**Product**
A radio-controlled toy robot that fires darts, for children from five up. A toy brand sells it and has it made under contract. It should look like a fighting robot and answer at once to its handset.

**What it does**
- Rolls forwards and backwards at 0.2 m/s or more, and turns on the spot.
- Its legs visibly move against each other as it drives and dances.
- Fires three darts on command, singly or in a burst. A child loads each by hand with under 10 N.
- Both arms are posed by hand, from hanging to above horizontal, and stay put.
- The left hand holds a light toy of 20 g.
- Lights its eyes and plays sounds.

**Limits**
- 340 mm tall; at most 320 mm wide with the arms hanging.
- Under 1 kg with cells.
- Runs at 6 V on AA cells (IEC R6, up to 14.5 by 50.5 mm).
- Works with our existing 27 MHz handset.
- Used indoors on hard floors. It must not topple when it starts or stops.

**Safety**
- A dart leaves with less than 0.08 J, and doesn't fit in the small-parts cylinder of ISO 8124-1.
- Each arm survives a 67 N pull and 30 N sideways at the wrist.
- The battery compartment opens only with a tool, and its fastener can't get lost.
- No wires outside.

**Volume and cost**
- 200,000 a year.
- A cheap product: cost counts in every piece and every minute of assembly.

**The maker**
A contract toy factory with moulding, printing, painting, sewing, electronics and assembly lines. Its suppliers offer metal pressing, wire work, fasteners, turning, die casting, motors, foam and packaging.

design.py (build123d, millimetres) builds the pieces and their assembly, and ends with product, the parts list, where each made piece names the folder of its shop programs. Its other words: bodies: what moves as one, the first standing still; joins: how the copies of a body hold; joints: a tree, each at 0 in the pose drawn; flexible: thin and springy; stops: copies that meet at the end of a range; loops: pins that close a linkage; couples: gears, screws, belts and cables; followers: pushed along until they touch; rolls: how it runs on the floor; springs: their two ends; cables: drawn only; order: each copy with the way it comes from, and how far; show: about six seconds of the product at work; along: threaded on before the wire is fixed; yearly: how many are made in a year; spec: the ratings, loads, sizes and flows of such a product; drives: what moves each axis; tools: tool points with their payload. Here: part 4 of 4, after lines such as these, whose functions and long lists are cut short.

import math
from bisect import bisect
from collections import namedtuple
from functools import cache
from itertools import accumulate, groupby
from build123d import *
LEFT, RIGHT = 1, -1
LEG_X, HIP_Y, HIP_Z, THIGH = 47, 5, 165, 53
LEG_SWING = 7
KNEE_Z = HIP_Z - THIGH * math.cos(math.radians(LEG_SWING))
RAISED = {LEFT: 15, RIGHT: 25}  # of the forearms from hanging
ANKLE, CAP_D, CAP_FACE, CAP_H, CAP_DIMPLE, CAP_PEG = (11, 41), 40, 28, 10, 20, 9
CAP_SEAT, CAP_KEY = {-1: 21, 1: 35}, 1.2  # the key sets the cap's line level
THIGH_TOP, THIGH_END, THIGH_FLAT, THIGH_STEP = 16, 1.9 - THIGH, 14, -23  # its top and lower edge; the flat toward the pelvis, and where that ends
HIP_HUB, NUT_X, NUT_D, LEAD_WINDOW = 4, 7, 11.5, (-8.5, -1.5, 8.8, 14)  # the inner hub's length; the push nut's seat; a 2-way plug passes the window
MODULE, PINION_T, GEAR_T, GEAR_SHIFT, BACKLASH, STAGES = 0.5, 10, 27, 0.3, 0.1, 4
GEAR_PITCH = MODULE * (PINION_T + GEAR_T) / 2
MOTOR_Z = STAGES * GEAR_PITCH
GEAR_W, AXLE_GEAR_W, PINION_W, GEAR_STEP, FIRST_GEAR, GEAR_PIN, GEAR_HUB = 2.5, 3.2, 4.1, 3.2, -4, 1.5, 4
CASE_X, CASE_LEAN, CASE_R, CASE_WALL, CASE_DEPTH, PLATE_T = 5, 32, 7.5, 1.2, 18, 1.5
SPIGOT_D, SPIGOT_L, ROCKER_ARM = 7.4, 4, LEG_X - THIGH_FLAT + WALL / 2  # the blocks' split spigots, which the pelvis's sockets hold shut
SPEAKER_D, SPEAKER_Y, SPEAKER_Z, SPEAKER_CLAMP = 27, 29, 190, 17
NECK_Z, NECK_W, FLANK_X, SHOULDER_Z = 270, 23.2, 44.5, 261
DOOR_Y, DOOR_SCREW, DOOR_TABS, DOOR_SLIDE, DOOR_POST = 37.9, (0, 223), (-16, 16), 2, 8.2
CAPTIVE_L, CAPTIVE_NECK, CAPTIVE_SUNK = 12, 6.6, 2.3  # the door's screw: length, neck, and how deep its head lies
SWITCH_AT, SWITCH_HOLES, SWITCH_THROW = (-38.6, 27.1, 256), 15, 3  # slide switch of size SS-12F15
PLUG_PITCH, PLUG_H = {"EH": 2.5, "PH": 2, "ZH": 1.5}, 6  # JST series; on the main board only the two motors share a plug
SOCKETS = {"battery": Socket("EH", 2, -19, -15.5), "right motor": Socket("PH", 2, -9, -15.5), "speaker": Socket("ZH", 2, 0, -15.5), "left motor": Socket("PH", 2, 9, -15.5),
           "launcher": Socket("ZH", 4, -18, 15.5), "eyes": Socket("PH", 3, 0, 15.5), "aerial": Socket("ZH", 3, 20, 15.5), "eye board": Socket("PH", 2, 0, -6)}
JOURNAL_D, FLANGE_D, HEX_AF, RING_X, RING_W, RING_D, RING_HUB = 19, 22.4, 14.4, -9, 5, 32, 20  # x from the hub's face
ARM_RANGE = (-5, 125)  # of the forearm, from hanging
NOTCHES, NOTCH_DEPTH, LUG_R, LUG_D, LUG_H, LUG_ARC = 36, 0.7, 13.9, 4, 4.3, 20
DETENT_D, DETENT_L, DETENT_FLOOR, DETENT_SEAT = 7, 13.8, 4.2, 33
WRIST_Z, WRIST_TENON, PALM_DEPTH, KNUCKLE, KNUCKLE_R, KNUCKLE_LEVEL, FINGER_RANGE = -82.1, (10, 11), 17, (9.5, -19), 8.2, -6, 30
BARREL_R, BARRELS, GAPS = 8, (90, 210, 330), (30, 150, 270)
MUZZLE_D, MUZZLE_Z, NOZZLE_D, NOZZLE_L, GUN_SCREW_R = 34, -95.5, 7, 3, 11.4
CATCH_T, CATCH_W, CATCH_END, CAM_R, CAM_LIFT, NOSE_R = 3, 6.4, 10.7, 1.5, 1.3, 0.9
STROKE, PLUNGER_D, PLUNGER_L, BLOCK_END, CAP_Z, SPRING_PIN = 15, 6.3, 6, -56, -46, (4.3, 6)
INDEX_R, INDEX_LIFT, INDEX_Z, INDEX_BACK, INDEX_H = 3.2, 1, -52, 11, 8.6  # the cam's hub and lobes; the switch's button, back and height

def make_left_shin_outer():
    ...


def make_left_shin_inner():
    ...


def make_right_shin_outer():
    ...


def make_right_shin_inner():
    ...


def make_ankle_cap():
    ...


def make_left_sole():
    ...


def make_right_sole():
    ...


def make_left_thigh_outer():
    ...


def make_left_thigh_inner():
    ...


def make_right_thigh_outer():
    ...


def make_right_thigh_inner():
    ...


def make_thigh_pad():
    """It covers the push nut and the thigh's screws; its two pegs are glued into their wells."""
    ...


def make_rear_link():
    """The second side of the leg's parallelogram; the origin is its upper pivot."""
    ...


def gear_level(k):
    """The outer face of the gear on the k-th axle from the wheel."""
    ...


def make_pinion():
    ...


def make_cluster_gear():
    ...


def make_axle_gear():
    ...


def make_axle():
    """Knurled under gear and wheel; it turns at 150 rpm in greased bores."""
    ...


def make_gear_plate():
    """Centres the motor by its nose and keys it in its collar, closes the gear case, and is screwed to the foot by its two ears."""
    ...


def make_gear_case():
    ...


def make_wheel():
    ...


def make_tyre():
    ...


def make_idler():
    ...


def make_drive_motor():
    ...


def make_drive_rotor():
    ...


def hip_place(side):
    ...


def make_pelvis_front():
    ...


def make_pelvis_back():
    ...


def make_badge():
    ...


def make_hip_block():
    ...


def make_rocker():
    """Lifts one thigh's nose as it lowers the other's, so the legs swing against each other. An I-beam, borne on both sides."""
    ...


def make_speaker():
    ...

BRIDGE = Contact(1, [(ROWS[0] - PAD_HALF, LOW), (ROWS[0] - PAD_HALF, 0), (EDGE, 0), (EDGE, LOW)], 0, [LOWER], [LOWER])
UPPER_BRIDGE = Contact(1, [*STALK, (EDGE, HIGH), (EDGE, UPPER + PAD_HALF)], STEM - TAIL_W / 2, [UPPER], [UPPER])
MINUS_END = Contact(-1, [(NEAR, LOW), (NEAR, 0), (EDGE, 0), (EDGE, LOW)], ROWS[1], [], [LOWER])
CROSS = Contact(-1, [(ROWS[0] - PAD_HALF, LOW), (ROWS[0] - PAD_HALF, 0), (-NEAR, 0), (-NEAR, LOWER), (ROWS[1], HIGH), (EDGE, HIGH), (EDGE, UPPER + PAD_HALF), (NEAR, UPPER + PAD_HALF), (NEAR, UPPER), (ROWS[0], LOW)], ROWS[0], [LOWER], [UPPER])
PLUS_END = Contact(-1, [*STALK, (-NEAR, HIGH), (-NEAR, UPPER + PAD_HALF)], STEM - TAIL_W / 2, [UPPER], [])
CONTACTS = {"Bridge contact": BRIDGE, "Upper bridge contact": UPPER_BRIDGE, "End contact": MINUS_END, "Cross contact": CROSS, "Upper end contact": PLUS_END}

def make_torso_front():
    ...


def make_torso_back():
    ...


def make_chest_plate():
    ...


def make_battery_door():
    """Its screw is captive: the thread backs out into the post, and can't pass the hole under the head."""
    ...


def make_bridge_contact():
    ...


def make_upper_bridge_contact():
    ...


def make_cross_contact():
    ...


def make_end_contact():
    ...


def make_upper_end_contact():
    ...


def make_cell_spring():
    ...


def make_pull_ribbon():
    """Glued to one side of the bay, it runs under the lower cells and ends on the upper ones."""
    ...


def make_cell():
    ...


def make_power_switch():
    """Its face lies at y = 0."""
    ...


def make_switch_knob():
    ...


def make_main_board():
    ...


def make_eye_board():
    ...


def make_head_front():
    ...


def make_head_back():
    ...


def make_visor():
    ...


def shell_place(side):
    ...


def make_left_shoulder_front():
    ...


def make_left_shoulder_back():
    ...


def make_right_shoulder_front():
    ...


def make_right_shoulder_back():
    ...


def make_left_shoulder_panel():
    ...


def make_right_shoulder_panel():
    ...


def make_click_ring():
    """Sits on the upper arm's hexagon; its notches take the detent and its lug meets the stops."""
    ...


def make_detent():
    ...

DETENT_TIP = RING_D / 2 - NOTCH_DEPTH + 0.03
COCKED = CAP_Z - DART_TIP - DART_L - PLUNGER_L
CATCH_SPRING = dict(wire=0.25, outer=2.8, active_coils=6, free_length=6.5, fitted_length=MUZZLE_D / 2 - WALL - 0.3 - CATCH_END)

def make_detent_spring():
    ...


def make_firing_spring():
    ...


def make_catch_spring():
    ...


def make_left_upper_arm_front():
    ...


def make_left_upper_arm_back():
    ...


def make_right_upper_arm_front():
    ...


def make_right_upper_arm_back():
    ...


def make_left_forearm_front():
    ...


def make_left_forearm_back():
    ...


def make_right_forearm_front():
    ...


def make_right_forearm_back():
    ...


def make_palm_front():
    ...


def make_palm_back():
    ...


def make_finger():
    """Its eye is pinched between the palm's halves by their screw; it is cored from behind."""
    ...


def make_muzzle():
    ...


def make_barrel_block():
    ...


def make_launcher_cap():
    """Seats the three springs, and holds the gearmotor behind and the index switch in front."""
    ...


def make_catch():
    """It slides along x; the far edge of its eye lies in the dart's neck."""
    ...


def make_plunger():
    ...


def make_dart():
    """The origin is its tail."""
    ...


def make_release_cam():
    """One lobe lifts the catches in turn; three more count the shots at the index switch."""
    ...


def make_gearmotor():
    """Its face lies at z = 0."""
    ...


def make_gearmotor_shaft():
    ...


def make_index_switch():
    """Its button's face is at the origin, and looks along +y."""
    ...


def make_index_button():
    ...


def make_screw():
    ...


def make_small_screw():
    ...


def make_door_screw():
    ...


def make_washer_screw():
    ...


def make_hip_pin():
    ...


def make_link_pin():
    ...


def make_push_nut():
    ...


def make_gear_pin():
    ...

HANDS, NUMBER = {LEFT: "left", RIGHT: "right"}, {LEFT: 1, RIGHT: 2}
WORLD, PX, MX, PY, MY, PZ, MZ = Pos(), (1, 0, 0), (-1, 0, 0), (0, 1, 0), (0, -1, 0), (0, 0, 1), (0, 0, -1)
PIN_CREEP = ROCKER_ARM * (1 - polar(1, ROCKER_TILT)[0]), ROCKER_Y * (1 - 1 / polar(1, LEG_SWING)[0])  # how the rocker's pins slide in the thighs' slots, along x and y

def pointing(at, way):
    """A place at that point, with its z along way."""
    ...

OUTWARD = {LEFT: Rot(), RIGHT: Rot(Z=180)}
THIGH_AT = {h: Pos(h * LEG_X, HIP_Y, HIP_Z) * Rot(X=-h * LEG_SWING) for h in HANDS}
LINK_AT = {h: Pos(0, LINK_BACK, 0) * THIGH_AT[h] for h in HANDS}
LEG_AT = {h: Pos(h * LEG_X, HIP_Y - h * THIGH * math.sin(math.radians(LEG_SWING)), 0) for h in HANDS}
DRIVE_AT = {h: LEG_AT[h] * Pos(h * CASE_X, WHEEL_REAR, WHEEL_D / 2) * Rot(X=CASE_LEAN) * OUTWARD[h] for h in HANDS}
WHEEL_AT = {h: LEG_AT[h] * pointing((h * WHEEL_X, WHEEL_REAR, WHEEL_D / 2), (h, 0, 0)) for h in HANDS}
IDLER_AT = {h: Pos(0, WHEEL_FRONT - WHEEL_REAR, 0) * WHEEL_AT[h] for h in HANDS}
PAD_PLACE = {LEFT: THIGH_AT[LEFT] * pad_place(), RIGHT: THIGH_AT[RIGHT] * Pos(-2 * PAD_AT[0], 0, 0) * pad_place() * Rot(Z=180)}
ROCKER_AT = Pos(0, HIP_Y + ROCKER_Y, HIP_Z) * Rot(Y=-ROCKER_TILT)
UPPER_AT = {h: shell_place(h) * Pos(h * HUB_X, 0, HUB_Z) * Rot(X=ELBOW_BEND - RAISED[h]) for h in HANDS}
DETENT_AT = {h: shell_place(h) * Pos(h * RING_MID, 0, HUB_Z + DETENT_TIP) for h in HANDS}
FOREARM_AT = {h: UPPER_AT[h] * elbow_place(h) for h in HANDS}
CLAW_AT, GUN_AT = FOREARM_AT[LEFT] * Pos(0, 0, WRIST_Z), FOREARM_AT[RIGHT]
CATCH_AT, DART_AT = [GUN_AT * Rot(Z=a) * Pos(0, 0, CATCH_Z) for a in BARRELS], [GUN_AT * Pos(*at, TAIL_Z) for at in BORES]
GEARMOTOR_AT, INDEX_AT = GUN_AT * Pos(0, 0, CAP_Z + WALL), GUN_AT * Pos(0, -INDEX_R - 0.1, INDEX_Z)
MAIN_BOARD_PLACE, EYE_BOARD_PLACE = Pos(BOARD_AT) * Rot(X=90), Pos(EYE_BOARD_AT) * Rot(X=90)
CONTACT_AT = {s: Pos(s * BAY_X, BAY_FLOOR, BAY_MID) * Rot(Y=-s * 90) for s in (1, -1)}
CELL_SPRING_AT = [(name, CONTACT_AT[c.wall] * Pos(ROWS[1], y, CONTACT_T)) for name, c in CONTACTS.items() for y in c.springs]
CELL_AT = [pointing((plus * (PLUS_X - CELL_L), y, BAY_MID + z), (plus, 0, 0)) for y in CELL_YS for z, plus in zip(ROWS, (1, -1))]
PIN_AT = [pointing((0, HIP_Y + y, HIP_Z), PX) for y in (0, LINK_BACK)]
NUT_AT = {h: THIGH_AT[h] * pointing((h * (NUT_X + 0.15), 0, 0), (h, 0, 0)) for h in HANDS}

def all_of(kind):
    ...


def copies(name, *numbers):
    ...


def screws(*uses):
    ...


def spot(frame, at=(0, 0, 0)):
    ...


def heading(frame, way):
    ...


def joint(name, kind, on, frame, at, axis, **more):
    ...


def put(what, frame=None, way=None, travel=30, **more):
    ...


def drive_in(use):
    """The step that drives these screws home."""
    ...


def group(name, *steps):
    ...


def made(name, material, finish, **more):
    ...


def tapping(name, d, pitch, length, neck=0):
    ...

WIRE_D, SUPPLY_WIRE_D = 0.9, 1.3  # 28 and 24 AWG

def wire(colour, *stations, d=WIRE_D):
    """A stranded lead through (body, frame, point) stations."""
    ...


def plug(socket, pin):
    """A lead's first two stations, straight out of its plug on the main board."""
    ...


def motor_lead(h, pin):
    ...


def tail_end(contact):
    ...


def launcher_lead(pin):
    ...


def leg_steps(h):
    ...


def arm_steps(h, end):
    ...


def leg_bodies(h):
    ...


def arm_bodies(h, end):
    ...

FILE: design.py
def limb_joints(h):
    hand, n, shin = HANDS[h], NUMBER[h], f"{HANDS[h]} shin"
    swing = {"range": [0, 2 * LEG_SWING], "holds_by": "load"} if h == LEFT else {}  # the legs swing as one foot's motor runs ahead of the other's
    return [
        joint(f"{hand} hip", "hinge", "body", THIGH_AT[h], (-h * (THIGH_FLAT - HIP_HUB / 2), 0, 0), PX, moves=f"{hand} thigh", **swing),
        joint(f"{hand} knee", "hinge", f"{hand} thigh", LEG_AT[h], (0, 0, KNEE_Z), PX, moves=shin),
        joint(f"{hand} link", "hinge", "body", LINK_AT[h], (0, 0, 0), PX),
        joint(f"{hand} wheel", "hinge", shin, WHEEL_AT[h], (0, 0, 0), (0, 0, h)), joint(f"{hand} idler", "hinge", shin, IDLER_AT[h], (0, 0, 0), (0, 0, h)),
        *(joint(f"{hand} gear {k}", "hinge", shin, DRIVE_AT[h], (gear_level(k) - GEAR_W, 0, k * GEAR_PITCH), (h, 0, 0)) for k in (1, 2, 3)),
        joint(f"{hand} rotor", "hinge", shin, DRIVE_AT[h], (0, 0, MOTOR_Z), (h, 0, 0)),
        joint(f"{hand} shoulder", "hinge", "body", UPPER_AT[h], (0, 0, 0), MX, moves=f"{hand} arm", range=[a - RAISED[h] for a in ARM_RANGE], holds_by=[f"Detent-{n}", f"Click ring-{n}"]),
        joint(f"{hand} detent", "slide", "body", DETENT_AT[h], (0, 0, DETENT_L / 2), PZ, range=[0, NOTCH_DEPTH])]


def gear_train(h):
    hand, n = HANDS[h], NUMBER[h]
    shafts = [(f"{hand} wheel", f"Axle gear-{n}"), *((f"{hand} gear {k}", f"Cluster gear-{3 * n - 3 + k}") for k in (1, 2, 3)), (f"{hand} rotor", f"Pinion-{n}")]
    return [{"follows": b[0], "drive": a[0], "ratio": -GEAR_T / PINION_T, "between": [b[1], a[1]]} for a, b in zip(shafts, shafts[1:])]


DART_RUN = 40
SHOTS = {k: (a - 270) % 360 for k, a in enumerate(BARRELS, 1)}  # the cam's angle at which each barrel fires
WHITE, BLACK, GREY, NATURAL, POM = "#f1f0f4 plastic", "#141416 plastic", "#2e2f33 plastic", "#ece8dc plastic", "acetal (POM)"

if __name__ == "__main__":
    ankle_cap, cluster_gear, gear_pin, cell_spring, cell, catch, plunger, dart = make_ankle_cap(), make_cluster_gear(), make_gear_pin(), make_cell_spring(), make_cell(), make_catch(), make_plunger(), make_dart()
    hip_block, pad, link, plate, case, axle, axle_gear, pinion = make_hip_block(), make_thigh_pad(), make_rear_link(), make_gear_plate(), make_gear_case(), make_axle(), make_axle_gear(), make_pinion()
    wheel, tyre, idler, motor, rotor, ring, detent = make_wheel(), make_tyre(), make_idler(), make_drive_motor(), make_drive_rotor(), make_click_ring(), make_detent()
    detent_spring, firing_spring, catch_spring = make_detent_spring(), make_firing_spring(), make_catch_spring()
    screw, small_screw, washer_screw, push_nut = make_screw(), make_small_screw(), make_washer_screw(), make_push_nut()
    assembly = Compound(children=[
        WORLD * make_pelvis_back(),  # Pelvis back-1
        WORLD * make_pelvis_front(),  # Pelvis front-1
        WORLD * make_badge(),  # Badge-1
        Pos(0, SPEAKER_Y, SPEAKER_Z) * make_speaker(),  # Speaker-1
        *[hip_place(h) * hip_block for h in HANDS],  # Hip block
        PIN_AT[0] * make_hip_pin(),  # Hip pin-1
        PIN_AT[1] * make_link_pin(),  # Link pin-1
        *[NUT_AT[h] * push_nut for h in HANDS],  # Push nut
        ROCKER_AT * make_rocker(),  # Rocker-1
        WORLD * make_torso_back(),  # Torso back-1
        WORLD * make_torso_front(),  # Torso front-1
        WORLD * make_chest_plate(),  # Chest plate-1
        WORLD * make_battery_door(),  # Battery door-1
        CONTACT_AT[BRIDGE.wall] * make_bridge_contact(),  # Bridge contact-1
        CONTACT_AT[UPPER_BRIDGE.wall] * make_upper_bridge_contact(),  # Upper bridge contact-1
        CONTACT_AT[MINUS_END.wall] * make_end_contact(),  # End contact-1
        CONTACT_AT[CROSS.wall] * make_cross_contact(),  # Cross contact-1
        CONTACT_AT[PLUS_END.wall] * make_upper_end_contact(),  # Upper end contact-1
        *[place * cell_spring for _, place in CELL_SPRING_AT],  # Cell spring
        WORLD * make_pull_ribbon(),  # Pull ribbon-1
        *[place * cell for place in CELL_AT],  # Cell
        Pos(SWITCH_AT) * make_power_switch(),  # Power switch-1
        Pos(SWITCH_AT) * Pos(0, 0, SWITCH_THROW / 2) * make_switch_knob(),  # Switch knob-1
        MAIN_BOARD_PLACE * make_main_board(),  # Main board-1
        WORLD * make_head_front(),  # Head front-1
        WORLD * make_head_back(),  # Head back-1
        WORLD * make_visor(),  # Visor-1
        EYE_BOARD_PLACE * make_eye_board(),  # Eye board-1
        THIGH_AT[LEFT] * make_left_thigh_inner(),  # Left thigh inner-1
        THIGH_AT[LEFT] * make_left_thigh_outer(),  # Left thigh outer-1
        THIGH_AT[RIGHT] * make_right_thigh_inner(),  # Right thigh inner-1
        THIGH_AT[RIGHT] * make_right_thigh_outer(),  # Right thigh outer-1
        *[PAD_PLACE[h] * pad for h in HANDS],  # Thigh pad
        *[LINK_AT[h] * link for h in HANDS],  # Rear link
        LEG_AT[LEFT] * make_left_shin_inner(),  # Left shin inner-1
        LEG_AT[LEFT] * make_left_shin_outer(),  # Left shin outer-1
        LEG_AT[LEFT] * make_left_sole(),  # Left sole-1
        LEG_AT[RIGHT] * make_right_shin_inner(),  # Right shin inner-1
        LEG_AT[RIGHT] * make_right_shin_outer(),  # Right shin outer-1
        LEG_AT[RIGHT] * make_right_sole(),  # Right sole-1
        *[LEG_AT[h] * pointing((h * s * CAP_SEAT[s], *ANKLE), (h * s, 0, 0)) * Rot(Z=90 + 90 * h * s) * ankle_cap for h in HANDS for s in (-1, 1)],  # Ankle cap
        *[DRIVE_AT[h] * plate for h in HANDS],  # Gear plate
        *[DRIVE_AT[h] * case for h in HANDS],  # Gear case
        *[DRIVE_AT[h] * Pos(0, 0, MOTOR_Z) * motor for h in HANDS],  # Drive motor
        *[DRIVE_AT[h] * Pos(0, 0, MOTOR_Z) * rotor for h in HANDS],  # Drive rotor
        *[DRIVE_AT[h] * Pos(FIRST_GEAR + 1.4, 0, MOTOR_Z) * pinion for h in HANDS],  # Pinion
        *[DRIVE_AT[h] * pointing((-2.1, 0, k * GEAR_PITCH), MX) * gear_pin for h in HANDS for k in (1, 2, 3)],  # Gear pin
        *[DRIVE_AT[h] * Pos(gear_level(k), 0, k * GEAR_PITCH) * cluster_gear for h in HANDS for k in (1, 2, 3)],  # Cluster gear
        *[DRIVE_AT[h] * Pos(gear_level(0), 0, 0) * axle_gear for h in HANDS],  # Axle gear
        *[DRIVE_AT[h] * pointing((-CASE_DEPTH - 2.5, 0, 0), PX) * axle for h in HANDS],  # Axle
        *[WHEEL_AT[h] * wheel for h in HANDS],  # Wheel
        *[WHEEL_AT[h] * tyre for h in HANDS],  # Tyre
        *[IDLER_AT[h] * idler for h in HANDS],  # Idler
        shell_place(LEFT) * make_left_shoulder_front(),  # Left shoulder front-1
        shell_place(LEFT) * make_left_shoulder_back(),  # Left shoulder back-1
        shell_place(LEFT) * make_left_shoulder_panel(),  # Left shoulder panel-1
        shell_place(RIGHT) * make_right_shoulder_front(),  # Right shoulder front-1
        shell_place(RIGHT) * make_right_shoulder_back(),  # Right shoulder back-1
        shell_place(RIGHT) * make_right_shoulder_panel(),  # Right shoulder panel-1
        *[UPPER_AT[h] * OUTWARD[h] * Pos(RING_X, 0, 0) * ring for h in HANDS],  # Click ring
        *[DETENT_AT[h] * detent for h in HANDS],  # Detent
        *[DETENT_AT[h] * Pos(0, 0, DETENT_FLOOR) * detent_spring for h in HANDS],  # Detent spring
        UPPER_AT[LEFT] * make_left_upper_arm_front(),  # Left upper arm front-1
        UPPER_AT[LEFT] * make_left_upper_arm_back(),  # Left upper arm back-1
        UPPER_AT[RIGHT] * make_right_upper_arm_front(),  # Right upper arm front-1
        UPPER_AT[RIGHT] * make_right_upper_arm_back(),  # Right upper arm back-1
        FOREARM_AT[LEFT] * make_left_forearm_front(),  # Left forearm front-1
        FOREARM_AT[LEFT] * make_left_forearm_back(),  # Left forearm back-1
        CLAW_AT * make_palm_front(),  # Palm front-1
        CLAW_AT * make_palm_back(),  # Palm back-1
        CLAW_AT * make_finger(),  # Finger-1
        GUN_AT * make_right_forearm_front(),  # Right forearm front-1
        GUN_AT * make_right_forearm_back(),  # Right forearm back-1
        GUN_AT * make_muzzle(),  # Muzzle-1
        GUN_AT * make_barrel_block(),  # Barrel block-1
        GUN_AT * make_launcher_cap(),  # Launcher cap-1
        GUN_AT * make_release_cam(),  # Release cam-1
        GEARMOTOR_AT * make_gearmotor(),  # Gearmotor-1
        GEARMOTOR_AT * make_gearmotor_shaft(),  # Gearmotor shaft-1
        INDEX_AT * make_index_switch(),  # Index switch-1
        INDEX_AT * make_index_button(),  # Index button-1
        *[place * catch for place in CATCH_AT],  # Catch
        *[place * pointing((CATCH_END, 0, CATCH_T / 2), PX) * catch_spring for place in CATCH_AT],  # Catch spring
        *[place * plunger for place in DART_AT],  # Plunger
        *[place * Pos(0, 0, PLUNGER_L) * firing_spring for place in DART_AT],  # Firing spring
        *[place * dart for place in DART_AT],  # Dart
        *[place * screw for place in all_of("Screw")],  # Screw
        *[place * small_screw for place in all_of("Small screw")],  # Small screw
        all_of("Door screw")[0] * make_door_screw(),  # Door screw-1
        *[place * washer_screw for place in all_of("Washer screw")],  # Washer screw
    ])

product = {
    "name": "Radio-controlled dart-firing toy robot",
    "yearly": 200000,
    "pieces": {
        **{k: v for name in ("Pelvis back", "Pelvis front", "Hip block", "Torso back", "Torso front", "Chest plate", "Battery door", "Head front", "Head back", "Rear link", "Ankle cap", "Gear plate", "Gear case") for k, v in made(name, "ABS", WHITE).items()},
        **{k: v for hand in ("Left", "Right") for name in ("thigh inner", "thigh outer", "shin inner", "shin outer", "sole", "shoulder front", "shoulder back", "upper arm front", "upper arm back", "forearm front", "forearm back")
           for k, v in made(f"{hand} {name}", "ABS", WHITE).items()},
        **{k: v for name in ("Badge", "Thigh pad", "Left shoulder panel", "Right shoulder panel", "Muzzle", "Barrel block", "Launcher cap") for k, v in made(name, "ABS", BLACK).items()},
        **{k: v for name in ("Palm front", "Palm back", "Finger") for k, v in made(name, "ABS", GREY).items()},
        **{k: v for name in ("Rocker", "Pinion", "Cluster gear", "Axle gear", "Click ring", "Detent", "Release cam", "Catch", "Plunger") for k, v in made(name, POM, NATURAL).items()},
        **{k: v for name in ("Detent spring", "Firing spring", "Catch spring") for k, v in made(name, "spring steel", "steel").items()},
        **made("Idler", POM, BLACK), **made("Wheel", POM, BLACK), **made("Tyre", "TPE", "black rubber"), **made("Dart", "PP", WHITE), **made("Visor", "PC", "#10161c plastic"), **made("Axle", "cold-heading steel C10C", "steel"),
        **{k: v for name in CONTACTS for k, v in made(name, "steel DC01", "nickel", set=True).items()}, **made("Cell spring", "spring steel", "nickel"),
        **made("Hip pin", "bolt steel 23MnB4", "zinc steel"), **made("Link pin", "bolt steel 23MnB4", "zinc steel"),
        **made("Main board", "FR4", "green"), **made("Eye board", "FR4", "green"),
        "Cell": {"bought": "CELL AA"}, "Pull ribbon": {"bought": "polyester ribbon 10 mm", "material": "fabric", "finish": "red fabric", "flexible": True},
        "Drive motor": {"bought": "DC motor 130 6 V 2 W with knurled shaft", "material": "steel", "finish": "zinc steel", "grams": 16},
        "Drive rotor": {"bought": "DC motor 130 6 V 2 W with knurled shaft", "material": "steel", "finish": "steel", "grams": 0.8},
        "Gearmotor": {"bought": "N20 geared DC motor 6 V 0.5 W 60 rpm", "material": "steel", "finish": "brass", "grams": 9},
        "Gearmotor shaft": {"bought": "N20 geared DC motor 6 V 0.5 W 60 rpm", "material": "steel", "finish": "steel", "grams": 0.8},
        "Power switch": {"bought": "panel slide switch 6 V 2 A", "material": "steel", "finish": "zinc steel", "grams": 1.2},
        "Switch knob": {"bought": "panel slide switch 6 V 2 A", "material": "PA6", "finish": BLACK, "grams": 0.2},
        "Index switch": {"bought": "detector micro switch 12 V 0.1 A", "material": "PA6", "finish": BLACK, "grams": 0.3},
        "Index button": {"bought": "detector micro switch 12 V 0.1 A", "material": "PA6", "finish": NATURAL, "grams": 0.02},
        "Speaker": {"bought": "speaker 27 mm 32 ohm 0.5 W", "material": "steel", "finish": "zinc steel", "grams": 5},
        "Gear pin": {"bought": "dowel pin 1.5x16", "material": "steel", "finish": "steel"},
        "Push nut": {"bought": "push-on lock washer clip 5 mm", "material": "spring steel", "finish": "blackened steel"},
        "Screw": tapping("pan head tapping screw 2.6x8", 2.6, 0.9, 8), "Small screw": tapping("pan head tapping screw 2.2x6.5", 2.2, 0.8, 6.5),
        "Door screw": tapping("captive pan head tapping screw 2.6x12", 2.6, 0.9, CAPTIVE_L, CAPTIVE_NECK), "Washer screw": tapping("washer head tapping screw 2.6x6", 2.6, 0.9, 6),
    },
    "bodies": {
        "body": ["Pelvis back-1"], "rocker": ["Rocker-1"], "switch": ["Switch knob-1"], **leg_bodies(LEFT), **leg_bodies(RIGHT),
        **arm_bodies(LEFT, ["Palm front-1", "Palm back-1", *screws("claw")]), "finger": ["Finger-1"],
        **arm_bodies(RIGHT, ["Muzzle-1", "Barrel block-1", "Launcher cap-1", "Gearmotor-1", "Index switch-1", *copies("Catch spring", *SHOTS), *copies("Firing spring", *SHOTS), *screws("muzzle", "launcher cap")]),
        "release": ["Release cam-1", "Gearmotor shaft-1"], "index": ["Index button-1"], **{f"{name.lower()} {k}": [f"{name}-{k}"] for name in ("Catch", "Plunger", "Dart") for k in SHOTS},
    },
    # Pinions, axle gears and wheels grip on knurls, which stand 0.1 proud of the shafts as drawn
    "joins": [
        ["Badge-1", "Pelvis front-1", "glue"], ["Chest plate-1", "Torso front-1", "glue"], ["Visor-1", "Head front-1", "glue"],
        ["Index switch-1", "Launcher cap-1", "glue"], ["Pull ribbon-1", "Torso back-1", "glue"],
        *([f"{name}-1", "Torso back-1", "stake"] for name in CONTACTS), *([f"Cell spring-{n}", f"{name}-1", "solder"] for n, (name, _) in enumerate(CELL_SPRING_AT, 1)),
        *(join for h, n in NUMBER.items() for Hand in [HANDS[h].title()] for join in (
            [f"{Hand} shoulder panel-1", f"{Hand} shoulder front-1", "glue"], [f"Thigh pad-{n}", f"{Hand} thigh outer-1", "glue"], [f"Push nut-{n}", "Hip pin-1", "clamp"],
            [f"Ankle cap-{2 * n - 1}", f"{Hand} shin inner-1", "glue"], [f"Ankle cap-{2 * n}", f"{Hand} shin outer-1", "glue"],
            [f"Pinion-{n}", f"Drive rotor-{n}", "press"], [f"Axle gear-{n}", f"Axle-{n}", "press"], [f"Wheel-{n}", f"Axle-{n}", "press"], [f"Tyre-{n}", f"Wheel-{n}", "press"])),
    ],
    "joints": [
        *limb_joints(LEFT), *limb_joints(RIGHT),
        joint("rocker", "hinge", "body", ROCKER_AT, (0, -6, 0), PY),
        joint("switch", "slide", "body", Pos(SWITCH_AT), (0, 0, 0), MZ, range=[0, SWITCH_THROW], holds_by=["Switch knob-1", "Power switch-1"]),
        joint("finger", "hinge", "left arm", CLAW_AT, (KNUCKLE[0], 0, KNUCKLE[1]), MY, range=[0, FINGER_RANGE], holds_by=["Finger-1", "Palm back-1"]),
        joint("release", "hinge", "right arm", GEARMOTOR_AT, (0, 0, 0), PZ),
        joint("index", "slide", "right arm", INDEX_AT, (0, -2, 0), MY, range=[0, INDEX_LIFT]),
        *(j for k in SHOTS for j in (
            joint(f"catch {k}", "slide", "right arm", CATCH_AT[k - 1], (BARREL_R, 0, CATCH_T / 2), PX, range=[0, CAM_LIFT]),
            joint(f"plunger {k}", "slide", "right arm", DART_AT[k - 1], (0, 0, PLUNGER_L / 2), MZ, range=[0, STROKE]),
            joint(f"dart {k}", "slide", "right arm", DART_AT[k - 1], (0, 0, -STROKE), MZ, range=[0, DART_RUN], after={"release": SHOTS[k]}, comes_out=True, holds_by=[f"Catch-{k}", f"Dart-{k}"]))),
    ],
    "stops": [
        *({"joint": f"{HANDS[h]} shoulder", "at": a - RAISED[h], "between": [f"Click ring-{n}", f"{HANDS[h].title()} shoulder {half}-1"]} for h, n in NUMBER.items() for a, half in zip(ARM_RANGE, ("back", "front"))),
        *({"joint": "left hip", "at": a, "between": ["Left thigh inner-1", "Link pin-1"]} for a in (0, 2 * LEG_SWING)),
        *({"joint": "finger", "at": a, "between": ["Finger-1", "Palm back-1"]} for a in (0, FINGER_RANGE)),
    ],

    "loops": [loop for h, hand in HANDS.items() for loop in (
        {"between": [f"{hand} link", f"{hand} shin"], "at": spot(LINK_AT[h], (0, 0, -THIGH)), "axis": PX},
        {"between": [f"{hand} thigh", "rocker"], "type": "slot", "at": spot(ROCKER_AT, (h * ROCKER_ARM, 0, 0)), "axis": PX, "along": heading(THIGH_AT[h], (h * PIN_CREEP[0], PIN_CREEP[1], 0))})],
    "couples": [*gear_train(LEFT), *gear_train(RIGHT)],
    "followers": [
        *({"joint": f"{HANDS[h]} detent", "between": [f"Detent-{n}", f"Click ring-{n}"], "toward": -1} for h, n in NUMBER.items()),
        *({"joint": f"catch {k}", "between": [f"Catch-{k}", "Release cam-1"], "toward": -1} for k in SHOTS),
        *({"joint": f"plunger {k}", "between": [f"Plunger-{k}", f"Dart-{k}"], "toward": 1} for k in SHOTS),
        {"joint": "index", "between": ["Index button-1", "Release cam-1"], "toward": -1},
    ],
    "springs": [
        *({"copy": f"Detent spring-{n}", "from": [f"{HANDS[h]} detent", spot(DETENT_AT[h], (0, 0, DETENT_FLOOR))], "to": ["body", spot(DETENT_AT[h], (0, 0, DETENT_SEAT - DETENT_TIP))]} for h, n in NUMBER.items()),
        *({"copy": f"Catch spring-{k}", "from": [f"catch {k}", spot(at, (CATCH_END, 0, CATCH_T / 2))], "to": ["right arm", spot(at, (CATCH_END + CATCH_SPRING["fitted_length"], 0, CATCH_T / 2))]} for k, at in zip(SHOTS, CATCH_AT)),
        *({"copy": f"Firing spring-{k}", "from": [f"plunger {k}", spot(at, (0, 0, PLUNGER_L))], "to": ["right arm", spot(at, (0, 0, PLUNGER_L + COCKED))]} for k, at in zip(SHOTS, DART_AT)),
    ],
    "rolls": {"along": MY, "wheels": [[f"{HANDS[h]} {name}", f"{piece}-{n}"] for h, n in NUMBER.items() for name, piece in (("wheel", "Tyre"), ("idler", "Idler"))]},
    "drives": [
        *({"joint": f"{HANDS[h]} wheel", "by": [f"Drive motor-{n}", f"Drive rotor-{n}"], "rated": 0.03, "peak": 0.1, "speed": 900} for h, n in NUMBER.items()),
        {"joint": "release", "by": ["Gearmotor-1", "Gearmotor shaft-1"], "rated": 0.05, "peak": 0.15, "speed": 300},
    ],
    "tools": [{"on": "Muzzle-1", "at": spot(GUN_AT, (0, 0, MUZZLE_Z)), "payload_kg": 0.002}, {"on": "Palm front-1", "at": spot(CLAW_AT, (-6, 0, -30)), "payload_kg": 0.02}],
    # Rails. 6 V, 2 A: four AA cells, through the slide switch and J1 to the MOSFETs Q6 and Q7, which block reversed cells, and the resettable fuse F1. 3.3 V, 20 mA: regulator U2, for the controller and the receiver.
    # Foot motors, 0.6 A each at stall: the bridges Q11 to Q14 and Q21 to Q24 (4 A), each behind a resettable fuse that trips at 0.4 A (F10, F20), from J2 and J3, through waist, thigh and knee.
    # The controller ramps each foot from rest to full speed, and back, in 0.3 s: 0.7 m/s2, where 1.7 would lift the toes.
    # Gearmotor, 0.4 A at stall: Q1, behind the resettable fuse F2; index switch: an input of U1; both from J5, through the right shoulder and elbow.
    # Speaker, 0.15 A: Q2, from J4, through the waist. Eye LEDs, 30 mA: Q3, from J6, through the neck. Aerial: from J7 into the left shoulder.
    # Each lead ends in a keyed JST plug of its own series or number of ways (the two motors' are alike, and wired alike), and is laid into the open halves; the plugs' housings are not drawn
    "cables": [
        wire("red", tail_end(PLUS_END), *(("body", WORLD, at) for at in ((-34, 7, 256), (-35.8, 11, 254.5), (SWITCH_AT[0], 16, SWITCH_AT[2]))), ("body", Pos(SWITCH_AT), (0, -8, 0)), d=SUPPLY_WIRE_D),
        wire("red", ("body", Pos(SWITCH_AT), (0, -8, 3)), *(("body", WORLD, at) for at in ((SWITCH_AT[0] + 0.6, 15.5, 259), (-36.2, 10, 257.5), (-36.2, 4, 253.5), (-35.5, -3, 248), (-31, -11, 238), (-23, -13, 232))), *plug("battery", 0)[::-1], d=SUPPLY_WIRE_D),
        wire("black", tail_end(MINUS_END), *(("body", WORLD, at) for at in ((-33, 2.5, 238), (-34, -4, 236.5), (-29, -12, 231), (-21, -14, 228))), *plug("battery", 1)[::-1], d=SUPPLY_WIRE_D),
        *(motor_lead(h, pin) for h in HANDS for pin in (0, 1)),
        *(launcher_lead(pin) for pin in range(4)),
        wire("yellow", *plug("aerial", 1), *(("body", WORLD, (x, y, SHOULDER_Z)) for x, y in ((25, -12), (32, -4.5), (37.5, 0), (52, 0))),  # the aerial, 220 long, is looped inside the left shoulder's tip
             *(("body", shell_place(LEFT), at) for at in ((-3, -4, -18), (0, -16, 5), (2, -16, 28), (3, -6, 35), (3, 8, 35), (3, 22, 28), (2, 31, 12), (2, 33, -14)))),
        *(wire(colour, *plug("speaker", pin), *(("body", WORLD, (s * x, y, z)) for x, y, z in ((1, -11, 226), (1, -6, 220), (1, 8, 205), (2, 18, 198.5), (3, SPEAKER_Y - 3, SPEAKER_Z + 8)))) for pin, s, colour in ((0, -1, "blue"), (1, 1, "white"))),
        *(wire(colour, *plug("eyes", pin), *(("body", WORLD, (s, y, z)) for y, z in ((-10, 263.5), (-4, 267), (-1, 273), (0.5, 283))), *(("body", EYE_BOARD_PLACE, (s, SOCKETS["eye board"].y, z)) for z in (-PLUG_H - 1, 0))) for pin, s, colour in ((0, -1, "red"), (2, 1, "blue"))),
    ],
    "order": [
        *leg_steps(LEFT), *leg_steps(RIGHT),
        group("hips", put("Hip block-1"), put("Rocker-1", ROCKER_AT, MX, 45), put(["Hip pin-1", "Link pin-1"], WORLD, MX, 100), put("Hip block-2", WORLD, MX, 65), drive_in("left hip block"), drive_in("right hip block")),
        group("legs", put("@hips"), *(put(what, WORLD, (h, 0, 0)) for h, n in NUMBER.items() for what in (f"@{HANDS[h]} leg", f"Push nut-{n}", f"Thigh pad-{n}"))),
        group("claw", put("Palm back-1"), put("Finger-1", CLAW_AT, MY, 40), put("Palm front-1", CLAW_AT, MY, 40), drive_in("claw")),
        group("launcher cap", put("Launcher cap-1"), put(["Index switch-1", "Index button-1"], GUN_AT, MZ), put(["Gearmotor-1", "Gearmotor shaft-1"], GUN_AT, PZ)),
        *(group(f"catch {k}", put(f"Catch-{k}"), put(f"Catch spring-{k}", CATCH_AT[k - 1], PX, 10)) for k in SHOTS),
        group("launcher", put("Muzzle-1"), *(put(f"@catch {k}", GUN_AT, PZ) for k in SHOTS), put("Barrel block-1", GUN_AT, PZ), drive_in("muzzle"), put("Release cam-1", GUN_AT, PZ, 50),
              put(copies("Plunger", *SHOTS), GUN_AT, PZ), put(copies("Firing spring", *SHOTS), GUN_AT, PZ), put("@launcher cap", GUN_AT, PZ), drive_in("launcher cap")),
        *arm_steps(LEFT, "@claw"), *arm_steps(RIGHT, "@launcher"),
        group("head", put("Head front-1"), put("Eye board-1", WORLD, PY), drive_in("eye board"), put("Head back-1", WORLD, PY), drive_in("head"), put("Visor-1", WORLD, MY)),
        *(group(name, put(f"{name}-1"), put(f"Cell spring-{n}", at, PZ, 10)) for n, (name, at) in enumerate(CELL_SPRING_AT, 1)),
        group("back", put("Torso back-1"), *(put(f"@{name}" if c.springs else f"{name}-1", WORLD, PY, 45) for name, c in CONTACTS.items()), put("Pull ribbon-1", WORLD, PY, 45),
              put(["Power switch-1", "Switch knob-1"], WORLD, MY, 60), drive_in("switch"), put("Main board-1", WORLD, MY, 40), drive_in("main board")),
        # The robot is built lying on its back, and all its leads are plugged in before the fronts go on.
        put("Pelvis back-1"), put("Speaker-1", WORLD, MY, 50), drive_in("speaker"), put("@legs", WORLD, MY, 100), put("@back", WORLD, MY, 100), put("@head", WORLD, MY, 80), put("@left shoulder", WORLD, MY, 100), put("@right shoulder", WORLD, MY, 100),
        put("Torso front-1", WORLD, MY, 90), drive_in("torso"), put("Pelvis front-1", WORLD, MY, 90), drive_in("pelvis"), put("Chest plate-1", WORLD, MY), put("Badge-1", WORLD, MY),
        put(copies("Cell", 1, 2), WORLD, PY, 45), put(copies("Cell", 3, 4), WORLD, PY), {"put": ["Battery door-1"], "path": [[0, 0, -DOOR_SLIDE], [0, 20, 0]]}, drive_in("door"),
        *(put(f"Dart-{k}", GUN_AT, MZ, DART_RUN, aside={f"Catch-{k}": heading(CATCH_AT[k - 1], (CAM_LIFT, 0, 0))}) for k in SHOTS),
    ],
    "show": [
        {"light": True, "seconds": 0.4},
        {"move": {"roll": 60, "left hip": 2 * LEG_SWING, "left shoulder": 30}, "seconds": 0.9},
        {"move": {"roll": 120, "left hip": 0, "right shoulder": 70, "finger": FINGER_RANGE}, "seconds": 1.1},
        *(step for k in sorted(SHOTS, key=SHOTS.get) for step in ({"move": {"release": SHOTS[k]}, "seconds": 0.5}, {"move": {f"dart {k}": DART_RUN}, "seconds": 0.3})),
        {"move": {"release": 360, "roll": 60, "left hip": 2 * LEG_SWING, "left shoulder": 0, "finger": 0}, "seconds": 1.2},
    ],
    "spec": {"size": [None, None, 340], "grams": 750, "volts": 6,
             "loads": [{"on": "Left forearm front-1", "newtons": newtons, "way": way, "at": spot(CLAW_AT, (0, -20, 5))} for newtons, way in ((67, MZ), (30, PX))]},  # the toy standards' pull, and a child spreading the arms
}
